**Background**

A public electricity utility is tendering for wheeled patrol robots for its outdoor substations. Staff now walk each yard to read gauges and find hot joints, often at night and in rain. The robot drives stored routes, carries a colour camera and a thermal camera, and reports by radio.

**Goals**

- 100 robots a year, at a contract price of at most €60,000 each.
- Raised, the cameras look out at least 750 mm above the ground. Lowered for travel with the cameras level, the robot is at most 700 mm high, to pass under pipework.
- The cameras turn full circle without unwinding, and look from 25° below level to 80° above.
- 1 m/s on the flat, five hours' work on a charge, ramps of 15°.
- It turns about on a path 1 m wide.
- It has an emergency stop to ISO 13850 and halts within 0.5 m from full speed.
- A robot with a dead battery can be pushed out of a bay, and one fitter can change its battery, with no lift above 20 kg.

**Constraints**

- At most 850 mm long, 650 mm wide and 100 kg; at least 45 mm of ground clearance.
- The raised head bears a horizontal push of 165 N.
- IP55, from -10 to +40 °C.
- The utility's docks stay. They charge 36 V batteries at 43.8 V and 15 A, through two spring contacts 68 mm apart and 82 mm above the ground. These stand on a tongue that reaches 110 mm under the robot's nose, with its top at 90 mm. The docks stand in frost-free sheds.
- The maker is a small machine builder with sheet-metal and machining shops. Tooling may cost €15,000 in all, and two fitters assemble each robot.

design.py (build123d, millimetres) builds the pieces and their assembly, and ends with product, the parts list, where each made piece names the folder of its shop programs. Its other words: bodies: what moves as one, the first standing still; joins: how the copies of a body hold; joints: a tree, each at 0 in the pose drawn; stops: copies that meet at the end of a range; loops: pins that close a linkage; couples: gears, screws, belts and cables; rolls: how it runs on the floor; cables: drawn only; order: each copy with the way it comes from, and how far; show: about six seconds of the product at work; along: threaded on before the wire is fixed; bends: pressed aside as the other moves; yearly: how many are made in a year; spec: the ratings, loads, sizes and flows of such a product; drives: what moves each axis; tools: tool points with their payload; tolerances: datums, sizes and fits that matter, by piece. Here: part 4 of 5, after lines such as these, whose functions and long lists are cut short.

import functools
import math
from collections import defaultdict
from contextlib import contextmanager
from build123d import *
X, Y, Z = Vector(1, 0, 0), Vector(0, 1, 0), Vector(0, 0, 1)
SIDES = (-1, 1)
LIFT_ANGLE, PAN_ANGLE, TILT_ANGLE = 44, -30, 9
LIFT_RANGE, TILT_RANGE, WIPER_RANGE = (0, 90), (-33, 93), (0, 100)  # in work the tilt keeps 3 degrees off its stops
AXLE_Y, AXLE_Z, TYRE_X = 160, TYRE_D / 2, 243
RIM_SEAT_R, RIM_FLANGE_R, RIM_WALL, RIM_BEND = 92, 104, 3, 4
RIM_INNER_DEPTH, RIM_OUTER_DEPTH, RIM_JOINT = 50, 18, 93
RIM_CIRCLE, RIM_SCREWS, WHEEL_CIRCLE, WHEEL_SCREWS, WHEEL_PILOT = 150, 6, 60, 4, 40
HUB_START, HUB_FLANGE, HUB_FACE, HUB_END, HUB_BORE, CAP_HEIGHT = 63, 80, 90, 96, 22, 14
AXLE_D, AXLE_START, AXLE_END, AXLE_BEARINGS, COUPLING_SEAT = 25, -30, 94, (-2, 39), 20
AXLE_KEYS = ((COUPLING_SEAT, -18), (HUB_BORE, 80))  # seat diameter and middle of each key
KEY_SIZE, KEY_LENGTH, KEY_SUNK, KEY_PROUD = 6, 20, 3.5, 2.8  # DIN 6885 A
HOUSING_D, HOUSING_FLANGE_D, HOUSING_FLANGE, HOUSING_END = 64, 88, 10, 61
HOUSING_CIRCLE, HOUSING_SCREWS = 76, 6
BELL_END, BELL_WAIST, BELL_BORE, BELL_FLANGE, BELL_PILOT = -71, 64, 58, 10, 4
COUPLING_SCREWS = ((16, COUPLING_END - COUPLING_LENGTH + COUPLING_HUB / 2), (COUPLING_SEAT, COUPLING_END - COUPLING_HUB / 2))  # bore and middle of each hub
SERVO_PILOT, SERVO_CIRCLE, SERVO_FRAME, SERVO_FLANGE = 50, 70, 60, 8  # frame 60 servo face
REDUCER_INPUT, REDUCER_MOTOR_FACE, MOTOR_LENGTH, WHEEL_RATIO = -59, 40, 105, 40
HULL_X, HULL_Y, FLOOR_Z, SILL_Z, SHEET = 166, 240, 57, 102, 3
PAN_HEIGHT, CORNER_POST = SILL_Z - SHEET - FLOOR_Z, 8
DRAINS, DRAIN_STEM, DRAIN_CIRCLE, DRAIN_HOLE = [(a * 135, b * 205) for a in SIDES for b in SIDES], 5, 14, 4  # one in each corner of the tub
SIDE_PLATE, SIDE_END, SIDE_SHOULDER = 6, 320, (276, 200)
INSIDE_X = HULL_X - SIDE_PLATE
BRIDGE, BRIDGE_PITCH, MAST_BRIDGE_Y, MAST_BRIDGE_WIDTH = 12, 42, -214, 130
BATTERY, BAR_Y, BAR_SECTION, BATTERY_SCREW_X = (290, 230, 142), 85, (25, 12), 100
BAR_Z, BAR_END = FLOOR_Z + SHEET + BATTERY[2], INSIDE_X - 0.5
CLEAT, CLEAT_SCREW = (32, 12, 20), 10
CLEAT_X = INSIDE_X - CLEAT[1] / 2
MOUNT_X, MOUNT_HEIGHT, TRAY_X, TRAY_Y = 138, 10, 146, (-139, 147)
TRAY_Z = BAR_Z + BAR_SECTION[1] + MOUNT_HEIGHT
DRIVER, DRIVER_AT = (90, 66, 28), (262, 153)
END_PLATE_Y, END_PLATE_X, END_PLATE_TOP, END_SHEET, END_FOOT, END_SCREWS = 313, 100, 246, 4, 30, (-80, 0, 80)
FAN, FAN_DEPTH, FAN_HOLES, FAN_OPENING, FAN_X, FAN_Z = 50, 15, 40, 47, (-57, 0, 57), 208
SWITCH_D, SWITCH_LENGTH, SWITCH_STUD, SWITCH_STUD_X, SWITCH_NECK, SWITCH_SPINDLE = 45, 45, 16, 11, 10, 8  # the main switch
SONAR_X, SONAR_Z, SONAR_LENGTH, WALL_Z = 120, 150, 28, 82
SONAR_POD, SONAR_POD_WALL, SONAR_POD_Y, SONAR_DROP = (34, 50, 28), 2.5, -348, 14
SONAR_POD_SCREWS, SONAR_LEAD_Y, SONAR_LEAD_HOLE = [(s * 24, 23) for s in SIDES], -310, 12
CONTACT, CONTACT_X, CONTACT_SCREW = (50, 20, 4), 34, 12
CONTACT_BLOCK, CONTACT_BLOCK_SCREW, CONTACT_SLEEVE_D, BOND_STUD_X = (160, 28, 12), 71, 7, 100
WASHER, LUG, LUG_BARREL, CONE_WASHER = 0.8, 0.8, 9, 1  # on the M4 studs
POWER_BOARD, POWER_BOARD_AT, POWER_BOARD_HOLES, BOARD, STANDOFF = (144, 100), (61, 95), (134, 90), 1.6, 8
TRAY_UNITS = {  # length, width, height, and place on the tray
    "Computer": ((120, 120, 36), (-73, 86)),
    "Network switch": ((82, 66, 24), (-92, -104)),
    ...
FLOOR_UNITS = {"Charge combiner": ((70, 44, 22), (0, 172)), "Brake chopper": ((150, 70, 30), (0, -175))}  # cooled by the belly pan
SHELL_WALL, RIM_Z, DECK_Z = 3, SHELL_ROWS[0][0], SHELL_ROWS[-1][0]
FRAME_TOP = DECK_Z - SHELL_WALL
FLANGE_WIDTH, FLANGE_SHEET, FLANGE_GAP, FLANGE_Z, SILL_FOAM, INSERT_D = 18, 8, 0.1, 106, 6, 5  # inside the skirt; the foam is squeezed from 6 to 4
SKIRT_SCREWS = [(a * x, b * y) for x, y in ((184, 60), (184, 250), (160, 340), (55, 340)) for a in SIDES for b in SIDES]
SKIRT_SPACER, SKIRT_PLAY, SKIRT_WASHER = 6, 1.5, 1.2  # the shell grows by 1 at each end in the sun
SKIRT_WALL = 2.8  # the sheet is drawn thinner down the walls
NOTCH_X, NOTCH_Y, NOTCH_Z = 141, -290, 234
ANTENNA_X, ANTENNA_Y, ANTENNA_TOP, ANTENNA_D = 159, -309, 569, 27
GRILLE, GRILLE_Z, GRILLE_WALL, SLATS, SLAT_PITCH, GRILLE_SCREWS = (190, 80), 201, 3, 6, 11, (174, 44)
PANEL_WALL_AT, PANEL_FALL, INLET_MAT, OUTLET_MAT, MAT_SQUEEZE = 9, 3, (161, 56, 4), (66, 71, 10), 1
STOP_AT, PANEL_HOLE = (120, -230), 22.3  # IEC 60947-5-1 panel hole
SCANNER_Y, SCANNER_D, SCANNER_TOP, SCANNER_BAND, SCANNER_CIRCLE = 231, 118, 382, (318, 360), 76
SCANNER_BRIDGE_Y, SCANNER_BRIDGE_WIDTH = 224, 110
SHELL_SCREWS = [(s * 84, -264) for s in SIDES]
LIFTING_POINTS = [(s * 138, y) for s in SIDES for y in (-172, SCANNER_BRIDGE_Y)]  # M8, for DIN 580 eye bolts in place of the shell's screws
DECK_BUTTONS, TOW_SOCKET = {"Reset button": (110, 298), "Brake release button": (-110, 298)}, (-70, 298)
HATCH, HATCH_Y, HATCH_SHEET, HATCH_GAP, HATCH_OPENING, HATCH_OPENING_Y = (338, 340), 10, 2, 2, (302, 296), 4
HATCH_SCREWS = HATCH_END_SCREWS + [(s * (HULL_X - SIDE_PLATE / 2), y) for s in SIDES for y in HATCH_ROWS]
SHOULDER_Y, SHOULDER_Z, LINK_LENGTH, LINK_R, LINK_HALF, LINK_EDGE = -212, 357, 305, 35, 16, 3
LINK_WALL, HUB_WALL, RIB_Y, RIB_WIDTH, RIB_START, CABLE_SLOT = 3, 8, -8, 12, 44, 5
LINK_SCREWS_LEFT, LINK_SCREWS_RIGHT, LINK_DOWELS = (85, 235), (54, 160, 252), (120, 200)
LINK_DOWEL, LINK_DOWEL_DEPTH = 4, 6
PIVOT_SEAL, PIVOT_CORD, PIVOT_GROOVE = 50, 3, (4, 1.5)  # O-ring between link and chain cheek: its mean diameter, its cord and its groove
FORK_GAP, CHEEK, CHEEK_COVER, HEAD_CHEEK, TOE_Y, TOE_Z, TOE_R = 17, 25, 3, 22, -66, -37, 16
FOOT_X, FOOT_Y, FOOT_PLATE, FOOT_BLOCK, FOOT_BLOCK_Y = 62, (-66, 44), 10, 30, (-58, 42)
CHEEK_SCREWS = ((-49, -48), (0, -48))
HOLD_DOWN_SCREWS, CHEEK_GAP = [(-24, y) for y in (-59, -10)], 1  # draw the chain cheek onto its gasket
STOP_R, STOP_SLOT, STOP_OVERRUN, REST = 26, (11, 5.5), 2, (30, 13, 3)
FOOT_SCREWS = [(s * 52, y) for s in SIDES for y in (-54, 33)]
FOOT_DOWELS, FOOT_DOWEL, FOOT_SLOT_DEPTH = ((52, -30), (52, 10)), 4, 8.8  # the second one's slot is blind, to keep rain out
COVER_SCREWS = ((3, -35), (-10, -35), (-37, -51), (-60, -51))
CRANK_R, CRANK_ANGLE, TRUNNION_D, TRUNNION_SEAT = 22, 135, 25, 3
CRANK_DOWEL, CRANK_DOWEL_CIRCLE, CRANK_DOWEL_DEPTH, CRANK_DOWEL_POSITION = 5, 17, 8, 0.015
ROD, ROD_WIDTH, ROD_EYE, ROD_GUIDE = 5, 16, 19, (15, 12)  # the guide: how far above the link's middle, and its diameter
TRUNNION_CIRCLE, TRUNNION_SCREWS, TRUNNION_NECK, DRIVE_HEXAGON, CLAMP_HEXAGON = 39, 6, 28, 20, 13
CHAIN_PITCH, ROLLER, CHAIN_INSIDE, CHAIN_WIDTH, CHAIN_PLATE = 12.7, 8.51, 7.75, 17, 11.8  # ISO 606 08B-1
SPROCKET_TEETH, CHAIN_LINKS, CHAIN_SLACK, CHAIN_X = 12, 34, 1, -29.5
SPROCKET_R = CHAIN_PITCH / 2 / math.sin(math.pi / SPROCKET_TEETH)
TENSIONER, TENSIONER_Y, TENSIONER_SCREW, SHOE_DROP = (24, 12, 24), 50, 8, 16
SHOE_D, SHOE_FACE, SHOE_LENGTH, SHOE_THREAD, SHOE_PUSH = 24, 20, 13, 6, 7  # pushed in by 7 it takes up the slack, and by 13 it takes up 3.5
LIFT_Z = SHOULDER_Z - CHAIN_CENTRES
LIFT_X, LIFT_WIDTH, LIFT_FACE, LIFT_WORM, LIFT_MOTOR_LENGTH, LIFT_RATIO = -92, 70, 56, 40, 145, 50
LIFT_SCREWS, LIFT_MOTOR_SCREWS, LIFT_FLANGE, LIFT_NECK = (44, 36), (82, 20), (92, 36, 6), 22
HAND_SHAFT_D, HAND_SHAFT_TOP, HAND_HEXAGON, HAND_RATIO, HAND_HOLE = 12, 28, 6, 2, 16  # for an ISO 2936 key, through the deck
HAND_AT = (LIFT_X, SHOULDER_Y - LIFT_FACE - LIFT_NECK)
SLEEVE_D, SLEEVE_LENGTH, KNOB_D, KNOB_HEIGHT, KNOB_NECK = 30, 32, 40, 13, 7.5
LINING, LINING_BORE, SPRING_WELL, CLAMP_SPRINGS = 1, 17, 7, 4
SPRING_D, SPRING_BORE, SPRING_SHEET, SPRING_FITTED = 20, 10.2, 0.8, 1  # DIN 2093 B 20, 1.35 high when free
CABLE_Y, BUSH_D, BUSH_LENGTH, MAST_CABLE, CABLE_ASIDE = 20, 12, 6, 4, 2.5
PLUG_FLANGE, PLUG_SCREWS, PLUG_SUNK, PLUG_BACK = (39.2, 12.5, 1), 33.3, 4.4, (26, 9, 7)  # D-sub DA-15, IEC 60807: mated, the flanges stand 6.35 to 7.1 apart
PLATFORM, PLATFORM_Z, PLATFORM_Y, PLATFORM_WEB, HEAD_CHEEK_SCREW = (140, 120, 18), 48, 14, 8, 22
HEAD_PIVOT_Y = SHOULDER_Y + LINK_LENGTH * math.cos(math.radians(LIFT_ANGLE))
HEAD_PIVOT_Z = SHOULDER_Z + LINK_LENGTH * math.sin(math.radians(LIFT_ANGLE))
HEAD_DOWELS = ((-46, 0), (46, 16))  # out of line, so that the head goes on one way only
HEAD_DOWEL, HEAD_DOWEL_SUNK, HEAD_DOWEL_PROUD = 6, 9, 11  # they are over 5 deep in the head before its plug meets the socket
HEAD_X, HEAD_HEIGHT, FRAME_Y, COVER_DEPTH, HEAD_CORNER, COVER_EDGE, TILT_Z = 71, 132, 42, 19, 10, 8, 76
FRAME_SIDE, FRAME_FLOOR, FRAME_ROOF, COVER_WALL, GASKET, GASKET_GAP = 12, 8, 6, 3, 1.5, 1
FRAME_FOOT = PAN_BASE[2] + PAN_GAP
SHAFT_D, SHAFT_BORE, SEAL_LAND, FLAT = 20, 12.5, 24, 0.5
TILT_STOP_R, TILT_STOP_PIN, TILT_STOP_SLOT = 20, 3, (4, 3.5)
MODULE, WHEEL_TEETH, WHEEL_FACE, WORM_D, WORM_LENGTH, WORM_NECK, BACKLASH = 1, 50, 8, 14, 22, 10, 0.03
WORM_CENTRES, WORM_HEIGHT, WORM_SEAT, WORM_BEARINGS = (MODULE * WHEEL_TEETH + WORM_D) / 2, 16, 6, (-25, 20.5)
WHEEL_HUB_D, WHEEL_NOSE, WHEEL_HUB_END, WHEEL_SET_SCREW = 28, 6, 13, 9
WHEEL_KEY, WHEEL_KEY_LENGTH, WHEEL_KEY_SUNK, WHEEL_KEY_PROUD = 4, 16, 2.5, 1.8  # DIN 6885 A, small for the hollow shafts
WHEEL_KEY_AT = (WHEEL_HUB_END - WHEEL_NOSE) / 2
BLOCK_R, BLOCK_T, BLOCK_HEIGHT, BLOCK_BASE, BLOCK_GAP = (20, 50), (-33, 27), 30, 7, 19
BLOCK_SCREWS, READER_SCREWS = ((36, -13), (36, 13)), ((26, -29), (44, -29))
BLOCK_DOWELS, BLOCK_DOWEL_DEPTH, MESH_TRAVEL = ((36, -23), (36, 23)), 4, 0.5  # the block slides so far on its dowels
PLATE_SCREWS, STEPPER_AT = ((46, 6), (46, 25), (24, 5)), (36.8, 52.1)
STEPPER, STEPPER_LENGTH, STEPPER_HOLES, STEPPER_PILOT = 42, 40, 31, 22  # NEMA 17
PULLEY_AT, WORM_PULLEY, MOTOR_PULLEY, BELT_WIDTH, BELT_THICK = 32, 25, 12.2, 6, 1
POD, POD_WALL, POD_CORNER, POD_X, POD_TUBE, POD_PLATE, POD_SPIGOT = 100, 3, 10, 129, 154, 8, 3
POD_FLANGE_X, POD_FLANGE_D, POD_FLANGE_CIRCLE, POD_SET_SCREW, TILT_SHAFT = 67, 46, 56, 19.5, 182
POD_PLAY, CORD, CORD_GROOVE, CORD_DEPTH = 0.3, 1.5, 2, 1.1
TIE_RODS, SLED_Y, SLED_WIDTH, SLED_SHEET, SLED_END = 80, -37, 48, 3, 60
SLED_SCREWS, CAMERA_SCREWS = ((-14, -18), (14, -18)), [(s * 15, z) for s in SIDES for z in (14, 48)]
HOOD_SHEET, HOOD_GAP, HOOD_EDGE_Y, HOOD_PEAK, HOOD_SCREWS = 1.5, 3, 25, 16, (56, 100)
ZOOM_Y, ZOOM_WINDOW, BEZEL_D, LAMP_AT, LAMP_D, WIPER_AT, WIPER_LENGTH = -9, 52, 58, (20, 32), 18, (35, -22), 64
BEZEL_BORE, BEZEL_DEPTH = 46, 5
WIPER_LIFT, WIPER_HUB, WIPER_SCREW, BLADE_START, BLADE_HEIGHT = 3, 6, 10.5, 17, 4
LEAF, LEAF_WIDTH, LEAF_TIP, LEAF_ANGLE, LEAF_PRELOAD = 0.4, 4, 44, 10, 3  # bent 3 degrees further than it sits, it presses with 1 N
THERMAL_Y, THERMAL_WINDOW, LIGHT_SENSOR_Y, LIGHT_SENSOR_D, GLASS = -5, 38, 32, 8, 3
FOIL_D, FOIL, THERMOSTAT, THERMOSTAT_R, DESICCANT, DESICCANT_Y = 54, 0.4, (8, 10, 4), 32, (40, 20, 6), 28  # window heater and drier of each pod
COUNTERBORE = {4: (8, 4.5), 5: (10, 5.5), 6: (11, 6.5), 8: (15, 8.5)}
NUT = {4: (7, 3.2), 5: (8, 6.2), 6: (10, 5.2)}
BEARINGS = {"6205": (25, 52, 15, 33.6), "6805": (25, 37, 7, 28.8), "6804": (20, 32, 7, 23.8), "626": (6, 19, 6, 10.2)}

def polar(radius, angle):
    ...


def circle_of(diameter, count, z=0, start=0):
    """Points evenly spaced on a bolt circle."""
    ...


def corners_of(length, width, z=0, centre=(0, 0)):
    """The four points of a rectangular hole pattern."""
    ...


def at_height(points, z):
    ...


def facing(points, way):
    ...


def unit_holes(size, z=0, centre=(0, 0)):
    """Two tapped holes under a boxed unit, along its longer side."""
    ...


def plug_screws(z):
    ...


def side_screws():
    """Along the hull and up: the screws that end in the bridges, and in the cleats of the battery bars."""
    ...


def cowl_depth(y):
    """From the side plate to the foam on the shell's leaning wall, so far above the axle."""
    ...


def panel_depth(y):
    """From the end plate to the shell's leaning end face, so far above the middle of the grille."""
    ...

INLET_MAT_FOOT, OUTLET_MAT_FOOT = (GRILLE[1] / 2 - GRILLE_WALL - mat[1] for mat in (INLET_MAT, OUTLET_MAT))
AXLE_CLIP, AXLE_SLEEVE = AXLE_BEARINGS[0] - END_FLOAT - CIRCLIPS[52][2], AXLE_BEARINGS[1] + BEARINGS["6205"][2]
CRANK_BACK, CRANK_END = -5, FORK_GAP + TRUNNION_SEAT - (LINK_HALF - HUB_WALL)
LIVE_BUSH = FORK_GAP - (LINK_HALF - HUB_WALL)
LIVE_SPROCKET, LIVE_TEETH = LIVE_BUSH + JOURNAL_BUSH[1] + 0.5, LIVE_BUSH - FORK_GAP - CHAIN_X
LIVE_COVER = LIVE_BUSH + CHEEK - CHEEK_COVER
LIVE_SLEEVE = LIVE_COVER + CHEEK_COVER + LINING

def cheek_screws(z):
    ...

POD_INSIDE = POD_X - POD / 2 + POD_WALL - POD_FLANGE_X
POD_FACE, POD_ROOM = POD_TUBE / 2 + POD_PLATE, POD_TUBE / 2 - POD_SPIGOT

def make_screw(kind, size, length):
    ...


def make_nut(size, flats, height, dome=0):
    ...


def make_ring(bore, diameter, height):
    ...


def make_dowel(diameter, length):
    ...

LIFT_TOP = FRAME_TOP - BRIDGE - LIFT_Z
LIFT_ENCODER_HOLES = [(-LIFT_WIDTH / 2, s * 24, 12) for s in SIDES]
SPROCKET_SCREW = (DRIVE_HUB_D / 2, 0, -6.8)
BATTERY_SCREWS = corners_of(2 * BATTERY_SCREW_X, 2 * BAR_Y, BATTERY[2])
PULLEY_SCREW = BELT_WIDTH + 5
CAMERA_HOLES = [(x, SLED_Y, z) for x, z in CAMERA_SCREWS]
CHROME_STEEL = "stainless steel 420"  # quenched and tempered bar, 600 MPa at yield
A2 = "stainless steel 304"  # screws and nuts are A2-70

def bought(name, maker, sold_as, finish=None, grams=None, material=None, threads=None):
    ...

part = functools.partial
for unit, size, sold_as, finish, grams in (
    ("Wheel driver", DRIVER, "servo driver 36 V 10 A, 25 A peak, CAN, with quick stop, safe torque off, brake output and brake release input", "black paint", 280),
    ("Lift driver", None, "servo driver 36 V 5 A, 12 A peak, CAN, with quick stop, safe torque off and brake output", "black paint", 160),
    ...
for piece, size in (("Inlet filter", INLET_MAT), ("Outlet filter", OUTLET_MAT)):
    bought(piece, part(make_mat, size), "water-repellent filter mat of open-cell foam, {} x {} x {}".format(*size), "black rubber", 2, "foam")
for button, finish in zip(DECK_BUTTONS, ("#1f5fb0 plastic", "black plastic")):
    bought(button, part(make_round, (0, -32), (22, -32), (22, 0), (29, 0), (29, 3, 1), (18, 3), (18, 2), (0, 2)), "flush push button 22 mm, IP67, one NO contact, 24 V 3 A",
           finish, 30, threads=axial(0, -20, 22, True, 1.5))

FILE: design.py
bought("Sealing washer M3", part(make_ring, 3.2, 7, 0.5), "bonded sealing washer M3, stainless steel with an EPDM lip", "stainless steel", 0.1)
for nut, size, standard, dome in (("Nut", 4, "ISO4032", 0), ("Nut", 6, "ISO4032", 0), ("Lock nut", 5, "ISO7040", 0), ("Dome nut", 4, "DIN1587", 8)):
    bought(f"{nut} M{size}", part(make_nut, size, *NUT[size], dome), f"{standard} M{size}", "stainless steel", material=A2)
for number, (bore, outside, width, land) in BEARINGS.items():
    steel = CHROME_STEEL if number == "6805" else None  # those of the mast stand in the weather
    bought(f"Inner ring {number}", part(make_ring, bore, land, width), f"BEARING {number}", material=steel)
    bought(f"Outer ring {number}", part(make_ring, land + 0.1, outside, width), f"BEARING {number}", material=steel)
STANDARDS = {"Cap screw": "ISO4762", "Button screw": "ISO7380", "Countersunk screw": "ISO10642", "Set screw": "ISO4026", "Tie rod": "ROD"}


# Where each copy goes, in the order of assembly

PLACES, BODIES, JOINS, BENCHES = defaultdict(list), defaultdict(list, chassis=[]), [], [[]]
JOINTS, STOPS, COUPLES, DRIVES, ROLLING = [], [], [], [], []


def rounded(vector):
    return [round(v, 4) + 0.0 for v in Vector(vector)]


def pointing(at, way, across=None):
    return Plane(at, x_dir=across, z_dir=way).location


def join(a, b, how):
    JOINS.append([a, b, how])


class Station:
    """A frame of reference on one body of the robot."""

    def __init__(self, frame=Location(), body="chassis"):
        self.frame, self.body = frame, body

    def __call__(self, frame=Location(), body=None):
        return Station(self.frame * frame, body or self.body)

    def point(self, at=(0, 0, 0)):
        return rounded((self.frame * Pos(at)).position)

    def way(self, direction):
        return rounded((self.frame * Pos(direction)).position - self.frame.position)

    def place(self, piece, at=Location()):
        PLACES[piece].append(self.frame * at)
        BODIES[self.body].append(name := f"{piece}-{len(PLACES[piece])}")
        return name

    def step(self, copies, *moves):
        """The moves lead from the copies' place outward."""
        way = {"path": [self.way(m) for m in moves]} if len(moves) > 1 else {"from": self.way(moves[0].normalized()), "travel": moves[0].length} if moves else {}
        BENCHES[-1].append({"put": list(copies), **way})

    def fit(self, piece, at, *moves):
        """Puts one copy in, or several that do not touch."""
        copies = [self.place(piece, a) for a in at] if isinstance(at, list) else [self.place(piece, at)]
        self.step(copies, *moves)
        return copies if isinstance(at, list) else copies[0]

    def screws(self, kind, size, length, points, way, travel=None, finish="stainless steel", material=A2):
        """Each is set with a medium thread locker, which seals the holes that go through a wall and keeps the steel off the aluminium."""
        piece = f"{kind} M{size}x{length}"
        bought(piece, part(make_screw, kind, size, length), f"{STANDARDS[kind]} M{size}x{length}", finish, material=material)
        return self.fit(piece, facing(points, -way), -way * (travel or length + 10))

    def dowels(self, diameter, length, points, way, host):
        """Pressed into the host; they stand from the points along the way."""
        piece = f"Dowel {diameter}x{length}"
        bought(piece, part(make_dowel, diameter, length), f"hardened stainless dowel pin ISO 8734 C1 {diameter}x{length}", "stainless steel", material="stainless steel 420")
        copies = self.fit(piece, facing(points, way), way * (length + 10))
        for copy in copies:
            join(copy, host, "press")
        return copies

    def bearing(self, number, at, way, inner_body, outer_body, move):
        rings = [self(body=body).place(f"{ring} ring {number}", pointing(at, way)) for ring, body in (("Inner", inner_body), ("Outer", outer_body))]
        self.step(rings, move)
        return rings

    def wound(self, piece, at):
        BENCHES[-1].append({"put": [copy := self.place(piece, at)], "in_place": "wound"})
        return copy

    @contextmanager
    def group(self, name, *moves):
        """What is built aside, and then put in as one."""
        BENCHES.append([])
        yield
        steps = BENCHES.pop()
        BENCHES[-1].append({"group": name, "steps": steps})
        self.step([f"@{name}"], *moves)

    def hinge(self, name, on, moves, at, axis, **more):
        JOINTS.append({"name": name, "type": "hinge", "on": on, "moves": moves, "at": self.point(at), "axis": self.way(axis), **more})


HERE = Location()
chassis = Station()
ENDS = {"grille": chassis(Pos(0, -END_PLATE_Y, 0)), "service": chassis(Rot(0, 0, 180) * Pos(0, -END_PLATE_Y, 0))}
WHEELS = {f"{end} {side} wheel": chassis(pointing((sx * HULL_X, sy * AXLE_Y, AXLE_Z), sx * X, -sx * sy * Z))
          for end, sy in (("rear", -1), ("front", 1)) for side, sx in (("left", -1), ("right", 1))}
DRIVERS = [chassis(pointing((sx * INSIDE_X, sy * DRIVER_AT[0], DRIVER_AT[1]), -sx * X, Y)) for sy in SIDES for sx in SIDES]
tray = chassis(Pos(0, 0, TRAY_Z + SHEET))
lift = chassis(Pos(LIFT_X, SHOULDER_Y, LIFT_Z))
shoulder = chassis(pointing((0, SHOULDER_Y, SHOULDER_Z), X, Y))
link = shoulder(Rot(0, 0, LIFT_ANGLE), "link")
head_pivot = Station(pointing((0, HEAD_PIVOT_Y, HEAD_PIVOT_Z), X, Y), "platform")
platform = Station(Pos(0, HEAD_PIVOT_Y + PLATFORM_Y, HEAD_PIVOT_Z + PLATFORM_Z), "platform")
pan_base = platform(Pos(0, 0, PLATFORM[2]))
pan_hub = pan_base(Rot(0, 0, PAN_ANGLE), "head")

head = pan_hub(Pos(0, 0, FRAME_FOOT))
tilt = head(Pos(0, 0, TILT_Z) * Rot(-TILT_ANGLE, 0, 0), "pods")
PODS = {s: tilt(Pos(s * POD_X, 0, 0) * Rot(90, 0, 0)) for s in SIDES}
COVERS = {s: head(pointing((0, s * (FRAME_Y + GASKET_GAP), 0), s * Y, -s * X)) for s in SIDES}


def build_hull():
    pan = chassis.fit("Belly pan", Pos(0, 0, FLOOR_Z))
    posts = chassis.fit("Corner post", facing(corners_of(2 * HULL_X - CORNER_POST, 2 * HULL_Y - CORNER_POST, FLOOR_Z), Z), Z * 60)
    sill = chassis.fit("Sill", Pos(0, 0, SILL_Z - SHEET), Z * 50)
    for piece in (*posts, sill):
        join(piece, pan, "weld")  # unbroken TIG seams, as are those of the side plates; the tub is tried with water before it is coated
    for post in posts:
        join(post, sill, "weld")
    lean = math.degrees(math.atan(cowl_depth(1) - cowl_depth(0)))
    for s, plate in zip(SIDES, chassis.fit("Side plate", [pointing((x, 0, 0), X, Y) for x in (-HULL_X, INSIDE_X)], Z * 50)):
        join(plate, sill, "weld")
        for end in SIDES:
            axle = chassis(pointing((s * HULL_X, end * AXLE_Y, AXLE_Z), s * X, s * Y))
            cowl = axle.fit("Axle cowl", HERE, Z * 40)
            for wall in (plate, sill):
                join(cowl, wall, "glue")  # polymer sealant
            join(axle.fit("Cowl gasket", Pos(0, 0, cowl_depth(0)) * Rot(lean, 0, 0), Z * 20), cowl, "glue")
    for valve in chassis.fit("Drain valve", facing(at_height(DRAINS, FLOOR_Z), Z), -Z * 20):
        join(valve, pan, "snap")
    for unit, (size, centre) in FLOOR_UNITS.items():
        chassis.fit(unit, Pos(*centre, FLOOR_Z + SHEET), Z * 250)
        chassis.screws("Button screw", 4, 8, unit_holes(size, FLOOR_Z, centre), Z)
    dock = chassis(pointing((0, HULL_Y, WALL_Z), Y, X))
    face = CONTACT_BLOCK[2]
    studs = [(s * CONTACT_X + k * CONTACT_SCREW, 0, 0) for s in SIDES for k in SIDES]
    with dock.group("docking contacts", Z * 130):
        dock.fit("Contact block", HERE)  # bedded in sealant, as are the sleeves
        dock.fit("Contact sleeve", facing(studs, Z), Z * 20)  # pad, sleeve, washer and lug are clamped metal on metal; the block only locates them
        dock.fit("Charge contact", [Pos(s * CONTACT_X, 0, face) for s in SIDES], Z * 20)
        dock.screws("Countersunk screw", 4, 25, at_height(studs, face + CONTACT[2]), -Z, finish="nickel", material="brass C360")
        dock.fit("Washer M4", facing(studs, -Z), -Z * 20)
        dock.fit("Ring lug", [pointing((s * (CONTACT_X - CONTACT_SCREW), 0, -WASHER), -Z, s * X) for s in SIDES], -Z * 20)
        stacks = [(x, 0, -WASHER - LUG * (abs(x) < CONTACT_X)) for x, _, _ in studs]
        dock.fit("Cone washer M4", facing(stacks, -Z), -Z * 20)
        dock.fit("Nut M4", facing([(x, y, z - CONE_WASHER) for x, y, z in stacks], -Z), -Z * 20)
    ends = [(s * CONTACT_BLOCK_SCREW, 0) for s in SIDES]
    dock.screws("Cap screw", 4, 16, at_height(ends, face - COUNTERBORE[4][1]), -Z, 130)
    dock.fit("Nut M4", facing(at_height(ends, -SHEET), -Z), -Z * 50, up_in(dock) * 250)
    dock.screws("Button screw", 4, 12, [(BOND_STUD_X, 0, 0)], -Z, 130)  # the hull's bond; its seat is left bare of paint
    for piece, depth in (("Ring lug", SHEET), ("Cone washer M4", SHEET + LUG), ("Nut M4", SHEET + LUG + CONE_WASHER)):
        dock.fit(piece, pointing((BOND_STUD_X, 0, -depth), -Z, -X), -Z * 50, up_in(dock) * 250)
    for driver in DRIVERS:
        driver.fit("Wheel driver", HERE, Z * 20, up_in(driver) * 200)
        driver.screws("Button screw", 4, 12, unit_holes(DRIVER, -SIDE_PLATE), Z, 60)


def up_in(station):
    """Straight up, in the station's own frame."""
    return (station.frame.inverse() * Pos(station.frame.position + Z)).position


def build_wheel_drive(name, unit):
    wheel, rotor = unit(body=name), name.replace("wheel", "rotor")
    reducer = unit(Pos(0, 0, BELL_END))
    motor = reducer(pointing((0, REDUCER_MOTOR_FACE, REDUCER_INPUT), -Y, X))
    with unit.group(f"{name} drive", -Z, up_in(unit) * 220):
        output, sleeve = reducer(body=name).place("Reducer output"), motor(body=rotor).place("Reducer input")
        reducer.step([reducer.place("Reducer case"), output, sleeve])
        servo = [motor.place("Servo case"), motor(body=rotor).place("Servo rotor")]
        motor.step(servo, -Z * 50)
        join(servo[1], sleeve, "press")  # the reducer's clamp collar
        motor.screws("Cap screw", 5, 16, circle_of(SERVO_CIRCLE, 4, -SERVO_FLANGE, 45), Z, 130)
        unit.fit("Bell", HERE, Z * 40)
        reducer.screws("Cap screw", 5, 16, circle_of(SERVO_CIRCLE, 4, -SERVO_FLANGE, 45), Z, 110)
        wheel.fit("Coupling", HERE, Z * 80)
    with unit.group(f"{name} bearings", Z * 110):
        housing = unit.fit("Bearing housing", HERE)
        with unit.group(f"{name} axle", -Z * 120):
            axle = wheel.fit("Axle", HERE)
            for at, s in zip(AXLE_BEARINGS, SIDES):
                inner, outer = unit.bearing("6205", (0, 0, at), Z, name, "chassis", s * Z * 70)
                join(inner, axle, "press")
                join(outer, housing, "press")
        join(unit.fit("Bore circlip", Pos(0, 0, AXLE_CLIP), -Z * 50), housing, "snap")
        join(wheel.fit("Seal sleeve", HERE, Z * 50), axle, "glue")  # retaining compound
        join(unit.fit("Axle seal", Pos(0, 0, HOUSING_END - 7), Z * 50), housing, "press")
        for s, (diameter, middle) in zip(SIDES, AXLE_KEYS):
            join(wheel.fit("Key", Pos(diameter / 2 - KEY_SUNK, 0, middle), X * 8, s * Z * 40), axle, "press")
    unit.screws("Cap screw", 6, 25, circle_of(HOUSING_CIRCLE, HOUSING_SCREWS, HOUSING_FLANGE), -Z, 120)
    wheel.screws("Set screw", 5, 12, [(0, -bore / 2 - 12, z) for bore, z in COUPLING_SCREWS], Y, 40)  # they keep the coupling's hubs off the bell and the housing
    axis = X if unit.way(Z)[0] > 0 else -X
    JOINTS.append({"name": name, "type": "hinge", "on": "chassis", "moves": name, "at": unit.point((0, 0, TYRE_X - HULL_X)), "axis": [1, 0, 0]})
    motor.hinge(rotor, "chassis", rotor, (0, 0, 0), Z)
    COUPLES.append({"follows": rotor, "drive": name, "ratio": WHEEL_RATIO * axis.X, "between": [sleeve, output], "unit": True})
    DRIVES.append({"joint": name, "by": servo, "rated": 28, "peak": 40, "speed": 450, "brake": True})  # the driver limits the motor to what the reducer bears


def build_wheel(name, unit):
    wheel = unit(body=name)
    wheel.fit("Hub", HERE, Z * 60)
    wheel.fit("Hub cap", Pos(0, 0, HUB_END), Z * 30)
    wheel.screws("Cap screw", 8, 20, [(0, 0, HUB_END + CAP_HEIGHT - COUNTERBORE[8][1])], -Z)
    with wheel.group(name, Z * 90):
        tyre = wheel.fit("Tyre", Pos(0, 0, TYRE_X - HULL_X))
        join(tyre, wheel.fit("Inner rim", Pos(0, 0, RIM_JOINT) * Rot(180, 0, 0), -Z * 70), "press")
        join(tyre, wheel.fit("Outer rim", Pos(0, 0, RIM_JOINT), Z * 40), "press")
        wheel.screws("Button screw", 5, 16, circle_of(RIM_CIRCLE, RIM_SCREWS, RIM_JOINT + RIM_WALL), -Z, 50)
        wheel.fit("Lock nut M5", facing(circle_of(RIM_CIRCLE, RIM_SCREWS, RIM_JOINT - RIM_WALL), -Z), -Z * 70)
    wheel.screws("Cap screw", 8, 16, circle_of(WHEEL_CIRCLE, WHEEL_SCREWS, RIM_JOINT + RIM_WALL, 45), -Z, 50)
    ROLLING.append([name, tyre])


def side_screws_in(points, length):
    for s in SIDES:
        chassis.screws("Cap screw", 5, length, [(s * HULL_X, y, z) for y, z in points], -s * X, 60)


def build_electrics():
    cleats, bar_top = corners_of(2 * CLEAT_X, 2 * BAR_Y, BAR_Z - CLEAT[2]), BAR_Z + BAR_SECTION[1]
    chassis.fit("Cleat", [Pos(at) * Rot(0, 0, 90) for at in cleats], Z * 120)
    side_screws_in(side_screws()[1], 16)
    chassis.fit("Battery", Pos(0, 0, FLOOR_Z + SHEET), Z * 250)
    chassis.fit("Battery bar", [Pos(0, s * BAR_Y, BAR_Z) for s in SIDES], Z * 100)
    chassis.screws("Button screw", 5, 20, at_height(cleats, bar_top), -Z, 110)
    chassis.screws("Button screw", 6, 20, at_height(BATTERY_SCREWS, bar_top), -Z, 110)
    chassis.fit("Rubber mount", facing(corners_of(2 * MOUNT_X, 2 * BAR_Y, bar_top), Z), Z * 100)
    for end, units in zip(ENDS.values(), ({"Fan": FAN_X[::2], "Speaker": FAN_X[1:2]}, {"Fan": FAN_X[1:2]})):
        with end.group(f"end plate {len(PLACES['End plate']) + 1}", -Y * 80):
            end.fit("End plate", Pos(0, 0, SILL_Z))
            for unit, places in units.items():
                end.fit(unit, [pointing((x, END_SHEET, FAN_Z), Y, X) for x in places], Y * 40)
            spots = [(x, 0, z) for places in units.values() for fan in places for x, z, _ in corners_of(FAN_HOLES, FAN_HOLES, centre=(fan, FAN_Z))]
            end.screws("Button screw", 3, 10, spots, Y)
        end.screws("Button screw", 4, 8, [(x, END_FOOT - 9, SILL_Z - SHEET) for x in END_SCREWS], Z, 60)
    for s in SIDES:
        pod = chassis(Pos(s * SONAR_X, SONAR_POD_Y, SILL_Z - SHEET))
        with pod.group(f"rear sonar {len(PLACES['Sonar pod']) + 1}", -Z * 40):
            pod.fit("Sonar pod", HERE)  # bedded in sealant
            pod.fit("Sonar", pointing((0, 0, -SONAR_DROP), -Y, X), -Y * 40)
            pod.fit("Panel nut M16", pointing((0, SONAR_POD_WALL, -SONAR_DROP), Y, X), Y * 30, Z * 40)
        pod.screws("Button screw", 4, 12, at_height(SONAR_POD_SCREWS, -SHEET), Z, 40)
        pod.fit("Nut M4", facing(at_height(SONAR_POD_SCREWS, SHEET), Z), Z * 200)
        join(chassis.fit("Edge grommet", Pos(s * SONAR_X, SONAR_LEAD_Y, SILL_Z), Z * 200), "Sill-1", "snap")


def fit_d_sub(station, piece, at, way, along):
    """In its pocket under a joint's face; its contacts are crimped on, pass the bores singly, and click into it."""
    pocket = station(pointing(Vector(at) - way * PLUG_SUNK, way, along))
    pocket.fit(piece, HERE, Z * 30)
    pocket.screws("Button screw", 3, 6, plug_screws(PLUG_FLANGE[2]), -Z)


def fit_tensioner(station):
    """Its screw and lock nut face the hatch."""
    push = station(pointing((0, SPROCKET_R + CHAIN_PLATE / 2 - SHOE_PUSH - TENSIONER_Y, -SHOE_DROP), Y, X))
    with station.group("tensioner", -Z * 6, X * 60):
        station.fit("Tensioner block", HERE)
        push.screws("Set screw", 6, 40, [(0, 0, SHOE_LENGTH - SHOE_THREAD + 40)], -Z)
        push.fit("Chain shoe", HERE, -Z * 20)
        station.fit("Nut M6", pointing((0, TENSIONER[1] / 2, -SHOE_DROP), Y), Y * 30)
    station.screws("Cap screw", 4, 16, [(s * TENSIONER_SCREW, 0, BRIDGE - COUNTERBORE[4][1]) for s in SIDES], -Z)


def build_bridges():
    under = FRAME_TOP - BRIDGE
    with chassis.group("lift drive", Z * 130):
        bridge = chassis.fit("Mast bridge", Pos(0, MAST_BRIDGE_Y, under))
        motor = lift(pointing((0, -LIFT_FACE, LIFT_WORM), Y, X))
        shaft, hand = lift(pointing((0, 0, 0), X, Z), "lift shaft"), motor(pointing((0, 0, -LIFT_NECK), -Y, X), "lift hand shaft")
        with lift.group("lift reducer", -Z * 40):
            output, worm = shaft.place("Lift output"), motor(body="lift worm").place("Lift worm")
            lift.step([lift.place("Lift case"), output, worm])
            servo = [motor.place("Lift motor case"), motor(body="lift worm").place("Lift motor shaft")]
            motor.step([*servo, pinion := hand.place("Lift hand shaft")], -Z * 40)
            join(servo[1], worm, "press")  # a keyed hollow input
            motor.screws("Cap screw", 4, 12, corners_of(*LIFT_MOTOR_SCREWS, LIFT_FLANGE[2]), -Z, 120)
            shaft.fit("Shaft magnet", pointing((0, 0, -LIFT_WIDTH / 2), -Z, X), -Z * 20)  # locked like the screws
            lift.fit("Lift encoder", pointing((-LIFT_WIDTH / 2, 0, 0), -X, -Y), -X * 20)
            lift.screws("Button screw", 3, 8, [(x - 3, y, z) for x, y, z in LIFT_ENCODER_HOLES], X, 30)
            sprocket = shaft.fit("Drive sprocket", Pos(0, 0, CHAIN_X - LIFT_X), Z * 30)
            shaft(Pos(0, 0, CHAIN_X - LIFT_X)).screws("Set screw", 4, 5, [SPROCKET_SCREW], -X, 30)
        lift.screws("Cap screw", 6, 16, corners_of(*LIFT_SCREWS, LIFT_TOP + BRIDGE - COUNTERBORE[6][1]), -Z)
        fit_tensioner(chassis(Pos(CHAIN_X, SHOULDER_Y + TENSIONER_Y, under)))
        fit_d_sub(chassis, "Mast socket", (0, SHOULDER_Y + CABLE_Y, FRAME_TOP), Z, Y)
        chassis.dowels(FOOT_DOWEL, 16, [(x, SHOULDER_Y + y, FRAME_TOP - 8) for x, y in FOOT_DOWELS], Z, bridge)
    with chassis.group("scanner", Z * 60):
        chassis.fit("Scanner bridge", Pos(0, SCANNER_BRIDGE_Y, under))
        scanner = chassis(Pos(0, SCANNER_Y, FRAME_TOP))
        scanner.step([scanner.place("Scanner"), scanner.place("Scanner window", Pos(0, 0, SCANNER_BAND[0] - FRAME_TOP))], Z * 30)
        scanner.screws("Cap screw", 5, 20, circle_of(SCANNER_CIRCLE, 4, -BRIDGE, 45), Z)
    side_screws_in(side_screws()[0], 16)
    shaft.hinge("lift shaft", "chassis", "lift shaft", (0, 0, 0), Z)
    motor.hinge("lift worm", "chassis", "lift worm", (0, 0, 0), Z)
    hand.hinge("lift hand shaft", "chassis", "lift hand shaft", (0, 0, 0), Z)  # with no power, a key slips the brake and winds the mast: 16 turns free the battery
    COUPLES.append({"follows": "lift hand shaft", "drive": "lift worm", "ratio": HAND_RATIO, "between": [pinion, servo[1]], "unit": True})
    COUPLES.append({"follows": "lift shaft", "drive": "shoulder", "between": [sprocket, "Mast sprocket-1"], "belt": "Chain-1"})
    COUPLES.append({"follows": "lift worm", "drive": "lift shaft", "ratio": LIFT_RATIO, "between": [worm, output], "unit": True})
    DRIVES.append({"joint": "shoulder", "by": servo, "rated": 55, "peak": 65, "speed": 18, "brake": True})  # the driver limits the motor to what the reducer bears


def build_shell():
    grille, service = (end(Pos(0, 0, GRILLE_Z) * Rot(90, 0, 0)) for end in ENDS.values())
    lean = math.degrees(math.atan(panel_depth(1) - panel_depth(0)))
    for gasket in ("Sill gasket", "Side gasket"):
        for copy in chassis.fit(gasket, [Pos(0, 0, SILL_Z) * Rot(0, 0, turn) for turn in (0, 180)], Z * 320):
            join(copy, "Sill-1", "glue")
    with chassis.group("shell", Z * 320):
        shell = chassis.fit("Shell", HERE)
        feet = [(s * ANTENNA_X, ANTENNA_Y) for s in SIDES]
        bonded = chassis.fit("Antenna plate", facing(at_height(feet, NOTCH_Z - SHELL_WALL), -Z), -Z * 150)
        for piece, y in (("Scanner collar", SCANNER_Y), ("Mast collar", SHOULDER_Y + sum(FOOT_Y) / 2)):
            bonded.append(chassis.fit(piece, Pos(0, y, DECK_Z), Z * 20))
        for panel in (grille, service):
            bonded.append(panel.fit("Panel collar", Pos(0, 0, panel_depth(0) - SKIRT_WALL) * Rot(180 + lean, 0, 0), -Z * 30, -Y * 160))
        for copy in bonded:
            join(copy, shell, "glue")
        for piece, at_end in (("End flange", True), ("Side flange", False)):
            for turn in (0, 180):
                strip = chassis(Pos(0, 0, FLANGE_Z) * Rot(0, 0, turn))
                join(flange := strip.fit(piece, HERE, -Z * 30), shell, "glue")  # methacrylate, which fills the wedge to the leaning wall
                spots = [(x, y, 0) for x, y in SKIRT_SCREWS if (y > AXLE_Y if at_end else abs(y) < AXLE_Y and x > 0)]
                for insert in strip.fit("Insert M4", facing(spots, -Z), -Z * 30):
                    join(insert, flange, "press")
        join(chassis.fit("Deck plug", Pos(*HAND_AT, DECK_Z), Z * 20), shell, "snap")
        chassis.fit("Antenna socket", facing(at_height(feet, NOTCH_Z), Z), Z * 90)
        chassis.fit("Panel nut M16", facing(at_height(feet, NOTCH_Z - SHELL_WALL - SHEET), -Z), -Z * 150)
        for button, at in {"Stop button": STOP_AT, "Tow socket": TOW_SOCKET, **DECK_BUTTONS}.items():
            chassis.fit(button, Pos(*at, DECK_Z), Z * 50)
            chassis.fit("Panel nut M22", pointing((*at, FRAME_TOP), -Z), -Z * 200)
        for s in SIDES:
            wall = service(Pos(s * SONAR_X, SONAR_Z - GRILLE_Z, panel_depth(SONAR_Z - GRILLE_Z) - SKIRT_WALL / 2) * Rot(lean, 0, 0))
            wall.fit("Sonar", Pos(0, 0, SHELL_WALL / 2), Z * 40)  # at this height the formed wall keeps nearly its full thickness
            wall.fit("Panel nut M16", pointing((0, 0, -SHELL_WALL / 2), -Z), -Z * 40, -Y * 90)
    for size, length, points in ((5, 12, SHELL_SCREWS), (8, 16, LIFTING_POINTS)):
        chassis.fit(f"Sealing washer M{size}", facing(at_height(points, DECK_Z), Z), Z * 120)
        chassis.screws("Button screw", size, length, at_height(points, DECK_Z + 1), -Z, 120)
    under = SILL_Z - SHEET
    chassis.fit("Skirt spacer", facing(at_height(SKIRT_SCREWS, under), Z), -Z * 30)  # they set the foam's squeeze, and slide in the sill's holes
    chassis.fit("Wide washer M4", facing(at_height(SKIRT_SCREWS, under), -Z), -Z * 30)
    chassis.screws("Button screw", 4, 16, at_height(SKIRT_SCREWS, under - SKIRT_WASHER), Z)
    grille.fit("Inlet filter", Pos(0, INLET_MAT_FOOT + INLET_MAT[1] / 2, 0), Z * 60)
    service.fit("Outlet filter", Pos(0, OUTLET_MAT_FOOT + OUTLET_MAT[1] / 2, 0), Z * 60)
    grille.fit("Grille", HERE, Z * 60)  # both panels are bedded on their end plates in sealant that stays soft
    with service.group("service panel", Z * 110):
        service.fit("Service panel", HERE)
        switch, inlet = (service(Pos(x, FAN_Z - GRILLE_Z, PANEL_WALL_AT)) for x in FAN_X[::2])
        switch.fit("Main switch", HERE, -Z * 40)
        switch.fit("Panel nut M22", Pos(0, 0, GRILLE_WALL), Z * 40)
        switch.fit("Switch handle", Pos(0, 0, SWITCH_NECK + 1), Z * 30)
        switch.screws("Button screw", 4, 8, [(0, 0, SWITCH_NECK + 6.5)], -Z, 30)
        inlet.fit("Charge socket", Pos(0, 0, GRILLE_WALL), Z * 70)
        inlet.fit("Panel nut M22", pointing((0, 0, 0), -Z), -Z * 50)
    for panel in (grille, service):
        panel.screws("Button screw", 4, 8, corners_of(*GRILLE_SCREWS, GRILLE_WALL), -Z, 60)


def build_tray():
    """It comes in from the side, under the raised mast, and down through the hatch."""
    with tray.group("tray", Z * 80, X * 400):
        tray.fit("Tray", Pos(0, 0, -SHEET))
        for unit, (size, centre) in TRAY_UNITS.items():
            tray.fit(unit, Pos(centre), Z * 60)
        tray.screws("Button screw", 4, 8, [p for size, centre in TRAY_UNITS.values() for p in unit_holes(size, -SHEET, centre)], Z)
        pillars = corners_of(*POWER_BOARD_HOLES, centre=POWER_BOARD_AT)
        tray.fit("Board pillar", facing(pillars, Z), Z * 60)
        tray.fit("Power board", Pos(*POWER_BOARD_AT, STANDOFF), Z * 60)
        tray.screws("Button screw", 3, 6, at_height(pillars, STANDOFF + BOARD), -Z, 60)
    tray.screws("Button screw", 4, 8, corners_of(2 * MOUNT_X, 2 * BAR_Y), -Z, 90)


def close_hatch():
    with chassis.group("hatch", Z * 12, -Y * 9, X * 400):
        hatch = chassis.fit("Hatch", Pos(0, 0, DECK_Z + HATCH_GAP))
        join(chassis.fit("Hatch gasket", Pos(0, 0, DECK_Z - HATCH_GAP / 2), -Z * 20), hatch, "glue")
        for spacer in chassis.fit("Hatch spacer", facing(at_height(HATCH_SCREWS, DECK_Z), Z), -Z * 20):
            join(spacer, hatch, "glue")
    top = DECK_Z + HATCH_GAP + HATCH_SHEET
    chassis.fit("Sealing washer M3", facing(at_height(HATCH_SCREWS, top), Z), Z * 20)
    chassis.screws("Button screw", 3, 16, at_height(HATCH_SCREWS, top + 0.5), -Z)


def crank_station(pivot, side):
    return pivot(pointing((0, 0, side * (LINK_HALF - HUB_WALL)), side * Z, Vector(polar(1, CRANK_ANGLE))))


def crank_screw(pivot, side, cheek):
    pivot.screws("Cap screw", 8, 25, [(0, 0, side * (FORK_GAP + cheek - COUNTERBORE[8][1]))], -side * Z, 60)


def fit_crank(pivot):
    station = crank_station(pivot, 1)
    with station.group(f"crank {len(PLACES['Crank trunnion']) + 1}", -Z * 50):
        crank = station.fit("Crank trunnion", HERE)
        station.dowels(CRANK_DOWEL, 2 * CRANK_DOWEL_DEPTH, circle_of(CRANK_DOWEL_CIRCLE, 2, CRANK_END - CRANK_DOWEL_DEPTH), Z, crank)
    return crank


def crank_dowel_positions(face, way, pilot, angle):
    """Both dowels of a crank hold the head's pitch, so both holes are round, and placed closely from the seating face and the pilot."""
    datums = ((*polar(CRANK_DOWEL_CIRCLE / 2, angle + 90), face), (pilot / 2, 0, face - TRUNNION_SEAT / 2))
    dowels = circle_of(CRANK_DOWEL_CIRCLE, 2, face + way * CRANK_DOWEL_DEPTH / 2, angle)
    return {"general": "ISO 2768-mK", "datums": [rounded(at) for at in datums],
            "features": [{"at": rounded(at), "size": "H7", "position": CRANK_DOWEL_POSITION} for at in dowels]}

def build_mast():
    wall, foot = LINK_HALF - HUB_WALL, chassis(Pos(0, SHOULDER_Y, FRAME_TOP))
    live = link(pointing((0, 0, -wall), -Z, X))
    rod = shoulder(Pos(polar(CRANK_R, CRANK_ANGLE)) * Rot(0, 0, LIFT_ANGLE), "rod")
    with chassis.group("mast", Z * 40):
        mast_foot = foot.fit("Mast foot", HERE)
        join(foot.fit("Cable bush", Pos(0, CABLE_Y, FOOT_BLOCK - BUSH_LENGTH), Z * 20), mast_foot, "press")
        fit_d_sub(foot, "Mast plug", (0, CABLE_Y, 0), -Z, Y)
        rest = foot.fit("Mast rest", Pos(0, FOOT_BLOCK_Y[1] - REST[1] / 2, FOOT_BLOCK), Z * 20)
        for soft in (rest, foot.fit("Cheek gasket", Pos(0, 0, FOOT_PLATE), Z * 30)):
            join(soft, mast_foot, "glue")
        foot.fit("Sealing ring", facing(at_height(HOLD_DOWN_SCREWS, FOOT_PLATE), Z), Z * 30)  # the chain cheek bears on these
        anchor = shoulder.fit("Anchor cheek", Pos(0, 0, FORK_GAP), Z * 60)
        shoulder.screws("Cap screw", 8, 30, at_height(CHEEK_SCREWS, FORK_GAP + CHEEK - COUNTERBORE[8][1]), -Z, 70)
        with link.group("right link", -Z * 90):
            half = link.fit("Right link", HERE)
            rings = [link.bearing("6805", (x, 0, wall), Z, body, "link", -Z * 30) for x, body in ((0, "chassis"), (LINK_LENGTH, "platform"))]
            cranks = [fit_crank(pivot) for pivot in (shoulder, head_pivot)]  # each is pressed in over a tube, which backs the inner ring through the link's wall
            link.dowels(LINK_DOWEL, 10, [(x, RIB_Y, LINK_DOWEL_DEPTH) for x in LINK_DOWELS], -Z, half)
            stop, = link.screws("Cap screw", 6, 8, [(-STOP_R, 0, LINK_HALF)], -Z)
        for (inner, outer), crank in zip(rings, cranks):
            join(outer, half, "press")
            join(inner, crank, "press")
        STOPS.extend({"joint": "shoulder", "at": a - LIFT_ANGLE, "between": pair} for a, pair in zip(LIFT_RANGE, ([half, rest], [stop, anchor])))
        crank_screw(shoulder, 1, CHEEK)
        head_pivot.fit("Head cheek", Pos(0, 0, FORK_GAP), Z * 60)
        crank_screw(head_pivot, 1, HEAD_CHEEK)
        with rod.group("levelling rod", -Z * 70):
            bar = rod.fit("Levelling rod", Pos(0, 0, -ROD / 2))
            for x, body, crank in zip((0, LINK_LENGTH), ("chassis", "platform"), cranks):
                ball, ring = rod(body=body).place("Joint ball", Pos(x, 0, 0)), rod.place("Joint ring", Pos(x, 0, 0))
                rod.step([ball, ring], Z * 20)
                join(ball, crank, "press")
                join(ring, bar, "press")
        with link.group("left link", -Z * 90):
            half = link.fit("Left link", HERE)
            inner, outer = link.bearing("6805", (LINK_LENGTH, 0, -wall), -Z, "platform", "link", Z * 30)
            join(outer, half, "press")
            join(inner, crank_station(head_pivot, -1).fit("Idle trunnion", HERE, -Z * 50), "press")
            trunnion = live.fit("Live trunnion", HERE, -Z * 70)
            live.screws("Countersunk screw", 4, 10, circle_of(TRUNNION_CIRCLE, TRUNNION_SCREWS, -4), Z, 30)
        for s, places in ((-1, LINK_SCREWS_LEFT), (1, LINK_SCREWS_RIGHT)):
            link.screws("Cap screw", 4, 20, [(x, RIB_Y, s * (LINK_HALF - COUNTERBORE[4][1])) for x in places], -s * Z, 80)
        head_pivot.fit("Head cheek", Pos(0, 0, -FORK_GAP) * Rot(0, 180, 0), -Z * 60)
        crank_screw(head_pivot, -1, HEAD_CHEEK)
        link.fit("Pivot seal", Pos(0, 0, PIVOT_GROOVE[1] - LINK_HALF - PIVOT_CORD / 2), -Z * 70)  # greased; the cheek squeezes it by a sixth
        with shoulder.group("chain cheek", -Z * 70):
            cheek = shoulder.fit("Chain cheek", Pos(0, 0, -FORK_GAP))
            join(live(body="chassis").fit("Journal bush", Pos(0, 0, LIVE_BUSH), Z * 30), cheek, "press")
        foot.screws("Cap screw", 4, 16, at_height(HOLD_DOWN_SCREWS, COUNTERBORE[4][1]), Z)
        shoulder.screws("Cap screw", 8, 25, at_height(CHEEK_SCREWS, COUNTERBORE[8][1] + CHEEK_COVER - CHEEK - FORK_GAP), Z, 70)
        join(live.fit("Mast sprocket", Pos(0, 0, LIVE_SPROCKET), Z * 50), trunnion, "press")
        deck = platform.fit("Platform", HERE, Z * 30)
        platform.screws("Cap screw", 6, 25, cheek_screws(PLATFORM[2] - COUNTERBORE[6][1]), -Z)
        platform.dowels(HEAD_DOWEL, HEAD_DOWEL_SUNK + HEAD_DOWEL_PROUD, at_height(HEAD_DOWELS, PLATFORM[2] - HEAD_DOWEL_SUNK), Z, deck)
        join(platform.fit("Cable bush", Pos(0, 0, -PLATFORM_WEB), Z * 40), deck, "press")
        fit_d_sub(platform, "Mast socket", (0, 0, PLATFORM[2]), Z, X)
    foot.screws("Countersunk screw", 6, 20, at_height(FOOT_SCREWS, FOOT_PLATE), -Z, 120)
    # The open chain is laid over the bare sprocket, and its ends drop through the foot. With the tray not yet in and the shoe backed off, they are
    # closed from the hatch, on the drive sprocket's teeth and 19 from the reducer; the joining link travels 39, and stays under the bridge.
    shoulder.wound("Chain", Pos(0, 0, CHAIN_X))
    with shoulder.group("chain cover", -Z * 250):
        cover = shoulder.fit("Chain cover", Pos(0, 0, -FORK_GAP - CHEEK))  # bedded in sealant that stays soft
        for s, at in zip(SIDES, (LIVE_COVER - LINING, LIVE_COVER + CHEEK_COVER)):
            join(live(body="chassis").fit("Friction lining", Pos(0, 0, at), s * Z * 20), cover, "glue")
    shoulder.screws("Countersunk screw", 3, 10, at_height(COVER_SCREWS, -FORK_GAP - CHEEK), Z, 250)
    live.fit("Clamp sleeve", Pos(0, 0, LIVE_SLEEVE), Z * 200)
    stack = live(Pos(0, 0, LIVE_SLEEVE + SLEEVE_LENGTH - SPRING_WELL))
    for k in range(CLAMP_SPRINGS):  # in series, each squeezed by 0.35: 650 N
        stack.fit("Disc spring", Pos(0, 0, (k + k % 2) * SPRING_FITTED) * Rot(180 * (k % 2), 0, 0), Z * 200)
    stack.fit("Knob", Pos(0, 0, CLAMP_SPRINGS * SPRING_FITTED), Z * 200)
    shoulder.hinge("shoulder", "chassis", "link", (0, 0, 0), Z, range=[a - LIFT_ANGLE for a in LIFT_RANGE])
    head_pivot.hinge("level", "link", "platform", (0, 0, 0), Z)  # this and the rod swing only as far as the shoulder takes them
    rod.hinge("rod", "chassis", "rod", (0, 0, 0), Z)


def fit_worm_wheel(station, shaft, *moves):
    join(wheel := station.fit("Worm wheel", HERE, *moves), shaft, "glue")  # retaining compound, which takes the play out of its key
    return wheel


def fit_encoder_ring(station, shaft, *moves):
    join(station.fit("Encoder ring", Pos(0, 0, WHEEL_HUB_END), *moves), shaft, "glue")


def fit_wheel_key(station, shaft, *moves):
    join(station.fit("Wheel key", Pos(0, WHEEL_KEY_SUNK - SHAFT_D / 2, WHEEL_KEY_AT) * Rot(0, 0, -90), -Y * 6, *moves), shaft, "press")


def wheel_set_screw(station):
    """It holds the wheel level with the worm; the key carries the torque."""
    station.screws("Set screw", 4, 5, [(FLAT - SHAFT_D / 2 - 5, 0, WHEEL_SET_SCREW)], X, 70)


def fit_worm_drive(axis, module, frame, wall, wheel, wheel_angle, speed):
    """Stepper, belt and worm on their block; the wheel stands at that angle to it. The mesh is greased for life, in the sealed head."""
    worm_body, rotor_body, face = f"{axis} worm", f"{axis} rotor", BLOCK_T[1] + SHEET
    worm_at = module(pointing((WORM_CENTRES, 0, WORM_HEIGHT), Y, Z), worm_body)
    motor = module(pointing((STEPPER_AT[0], BLOCK_T[1], STEPPER_AT[1]), Y, Z))
    phase = Rot(0, 0, -WHEEL_TEETH * wheel_angle % 360)
    with module.group(f"{axis} drive", X * 80):
        holder = module.fit("Worm block", HERE)
        with worm_at.group(worm_body, Z * 80):
            worm = worm_at.fit("Worm", phase)
            for at, s in zip(WORM_BEARINGS, SIDES):
                inner, outer = worm_at.bearing("626", (0, 0, at), Z, worm_body, "head", s * Z * 40)
                join(inner, worm, "press")
                join(outer, holder, "press")
        # The shim is picked so that the plate presses the outer ring home, and leaves the worm no end float
        module.fit("Worm shim", pointing((WORM_CENTRES, BLOCK_T[1], WORM_HEIGHT), -Y), Y * 30)
        module.fit("Motor plate", pointing((0, face, 0), -Y, X), Y * 30)
        module.screws("Button screw", 3, 8, [(r, face, w) for r, w in PLATE_SCREWS], -Y, 30)
        stepper = [motor.place("Stepper case"), motor(body=rotor_body).place("Stepper rotor")]
        motor.step(stepper, -Z * 70)
        motor.screws("Button screw", 3, 8, corners_of(STEPPER_HOLES, STEPPER_HOLES, SHEET), -Z, 30)
        module.fit("Read head", Pos(0, 0, BLOCK_HEIGHT), Z * 60)
        module.screws("Button screw", 3, 8, at_height(READER_SCREWS, BLOCK_HEIGHT + 4), -Z, 60)
        pulleys = []
        for piece, shaft, seat in (("Worm pulley", worm_at(phase * Pos(0, 0, PULLEY_AT)), WORM_SEAT / 2 - FLAT),
                                   ("Motor pulley", motor(Pos(0, 0, PULLEY_AT - BLOCK_T[1]), rotor_body), 2.5)):
            pulleys.append(shaft.fit(piece, HERE, Z * 30))
            shaft.screws("Set screw", 3, 4, [(0, seat + 4, PULLEY_SCREW)], -Y, 12)
        # The belt is endless: it goes on together with the pulleys
        belt = module.wound("Belt", pointing((WORM_CENTRES, PULLEY_AT + 1, WORM_HEIGHT), Y, (STEPPER_AT[0] - WORM_CENTRES, 0, STEPPER_AT[1] - WORM_HEIGHT)))
    module.dowels(4, wall + BLOCK_DOWEL_DEPTH, at_height(BLOCK_DOWELS, BLOCK_DOWEL_DEPTH), -Z, frame)  # they take the worm's thrust
    # The block is slid up to the wheel's high spot, less 0.02, and clamped; its screws are reached from outside, to take up wear
    module.screws("Cap screw", 4, wall, at_height(BLOCK_SCREWS, COUNTERBORE[4][1] - wall), Z, 60)
    worm_at.hinge(worm_body, "head", worm_body, (0, 0, 0), Z)
    motor.hinge(rotor_body, "head", rotor_body, (0, 0, 0), Z)
    COUPLES.append({"follows": worm_body, "drive": axis, "ratio": WHEEL_TEETH, "between": [worm, wheel]})
    COUPLES.append({"follows": rotor_body, "drive": worm_body, "between": pulleys[::-1], "belt": belt})
    DRIVES.append({"joint": axis, "by": stepper, "rated": 5, "peak": 9, "speed": speed})  # no brake: the worm locks itself


def window_heater(s):
    """Behind a pod's front plate; its thermostat lies clear of the lamps, or of the daylight sensor."""
    return PODS[s](pointing((0, ZOOM_Y if s > 0 else THERMAL_Y, POD_ROOM), -Z, -X if s > 0 else -Y))


def build_pod(s):
    pod, flange = PODS[s], tilt(pointing((s * POD_FLANGE_X, 0, 0), s * X, -s * Z))
    front, name, flush = pod(Pos(0, 0, POD_TUBE / 2)), "zoom" if s > 0 else "thermal", -POD_SPIGOT
    with flange.group(f"{name} pod", Z * 40):
        tube = pod.fit("Pod tube", Rot(0, 90 + 90 * s, 0))
        hub = flange.fit("Pod flange", HERE, Z * 17, Y * 120)
        join(hub, tube, "glue")  # bedded in silicone
        pin, = flange.dowels(TILT_STOP_PIN, 12, [(0, TILT_STOP_R, 13)], -Z, hub)
        STOPS.append({"joint": "tilt", "at": TILT_RANGE[s > 0] - TILT_ANGLE, "between": [pin, "Head frame-1"]})
        flange.screws("Button screw", 4, 10, circle_of(POD_FLANGE_CIRCLE, 4, POD_INSIDE - POD_WALL, 45), Z, 30)
        with pod.group(f"{name} front", Z * 180):
            plate = front.fit(f"{name.title()} front", HERE)
            front.fit("Pod seal", Pos(0, 0, CORD_DEPTH - CORD / 2), -Z * 20)
            if s > 0:
                bezel = front.fit("Window bezel", Pos(0, ZOOM_Y, POD_PLATE - BEZEL_DEPTH), Z * 20)
                join(front.fit("Zoom window", Pos(0, ZOOM_Y, POD_PLATE - GLASS), Z * 20), bezel, "glue")
                glued = [bezel, *front.fit("Lamp", [Pos(k * LAMP_AT[0], LAMP_AT[1], flush) for k in SIDES], Z * 20)]
                build_wiper(front(Pos(*WIPER_AT, flush)))
            else:
                glued = [front.fit("Thermal window", Pos(0, THERMAL_Y, POD_PLATE - GLASS), Z * 20), front.fit("Light sensor", Pos(0, LIGHT_SENSOR_Y, flush), Z * 20)]
            for copy in glued:
                join(copy, plate, "glue")  # a bead of silicone
            join(window_heater(s).fit("Window heater", HERE, Z * 20), plate, "glue")
            front.screws("Tie rod", 4, 170, corners_of(TIE_RODS, TIE_RODS, flush + 6.4), -Z)
            BENCHES[-1][-1].update({"from": front.way(-Z), "travel": 60})
        posts = [(x, POD / 2, z) for x, z, _ in corners_of(*HOOD_SCREWS)]
        pod.fit("Hood spacer", facing(posts, Y), Y * 20)
        pod.fit("Hood", HERE, Y * 50)
        pod.screws("Button screw", 3, 8, [(x, y + HOOD_GAP + HOOD_SHEET, z) for x, y, z in posts], -Y)
    flange.screws("Set screw", 5, 20, [(0, SHAFT_D / 2 - FLAT + 20, POD_SET_SCREW)], -Y, 110)
    with pod.group(f"{name} camera", -Z * 180):
        back = pod(Pos(0, 0, -POD_TUBE / 2) * Rot(0, 180, 0))
        lid = back.fit("Pod back", HERE)
        join(back.fit("Desiccant", pointing((0, DESICCANT_Y, -POD_SPIGOT), -Z, X), -Z * 20), lid, "glue")
        back.fit("Pod seal", Pos(0, 0, CORD_DEPTH - CORD / 2), -Z * 20)
        pod.fit("Camera sled", HERE, Z * 30)
        pod.screws("Button screw", 4, 8, at_height(SLED_SCREWS, SLED_SHEET - POD_ROOM), -Z, 160)
        pod.fit(f"{name.title()} camera", HERE, Y * 100)
        pod.screws("Button screw", 3, 6, [(x, y - SLED_SHEET, z) for x, y, z in CAMERA_HOLES], Y, 30)
    for piece, height in (("Sealing ring", POD_PLATE), ("Dome nut M4", POD_PLATE + GASKET_GAP)):
        back.fit(piece, facing(corners_of(TIE_RODS, TIE_RODS, height), Z), Z * 30)


def build_wiper(station):
    wiper, face = station(body="wiper"), POD_PLATE + POD_SPIGOT
    motor = [station.place("Wiper motor"), wiper.place("Wiper shaft")]
    station.step(motor, -Z * 30)  # its bush is locked in the plate like the screws
    wiper.fit("Wiper hub", Pos(0, 0, face + WIPER_LIFT), Z * 20)
    wiper.screws("Set screw", 3, 4, [(0, -6, face + WIPER_LIFT + WIPER_HUB / 2)], Y, 40)
    with wiper.group("wiper arm", Z * 20):
        arm = wiper.fit("Wiper arm", Pos(0, 0, face + WIPER_LIFT + WIPER_HUB))
        join(wiper.fit("Wiper blade", Pos(0, 0, face), -Z * 10), arm, "glue")
    wiper.screws("Button screw", 3, 6, [(0, WIPER_SCREW, face + WIPER_LIFT + WIPER_HUB + LEAF)], -Z)
    station.hinge("wiper", "pods", "wiper", (0, 0, face), Z, range=list(WIPER_RANGE))
    DRIVES.append({"joint": "wiper", "by": motor, "rated": 0.3, "peak": 0.6, "speed": 120})
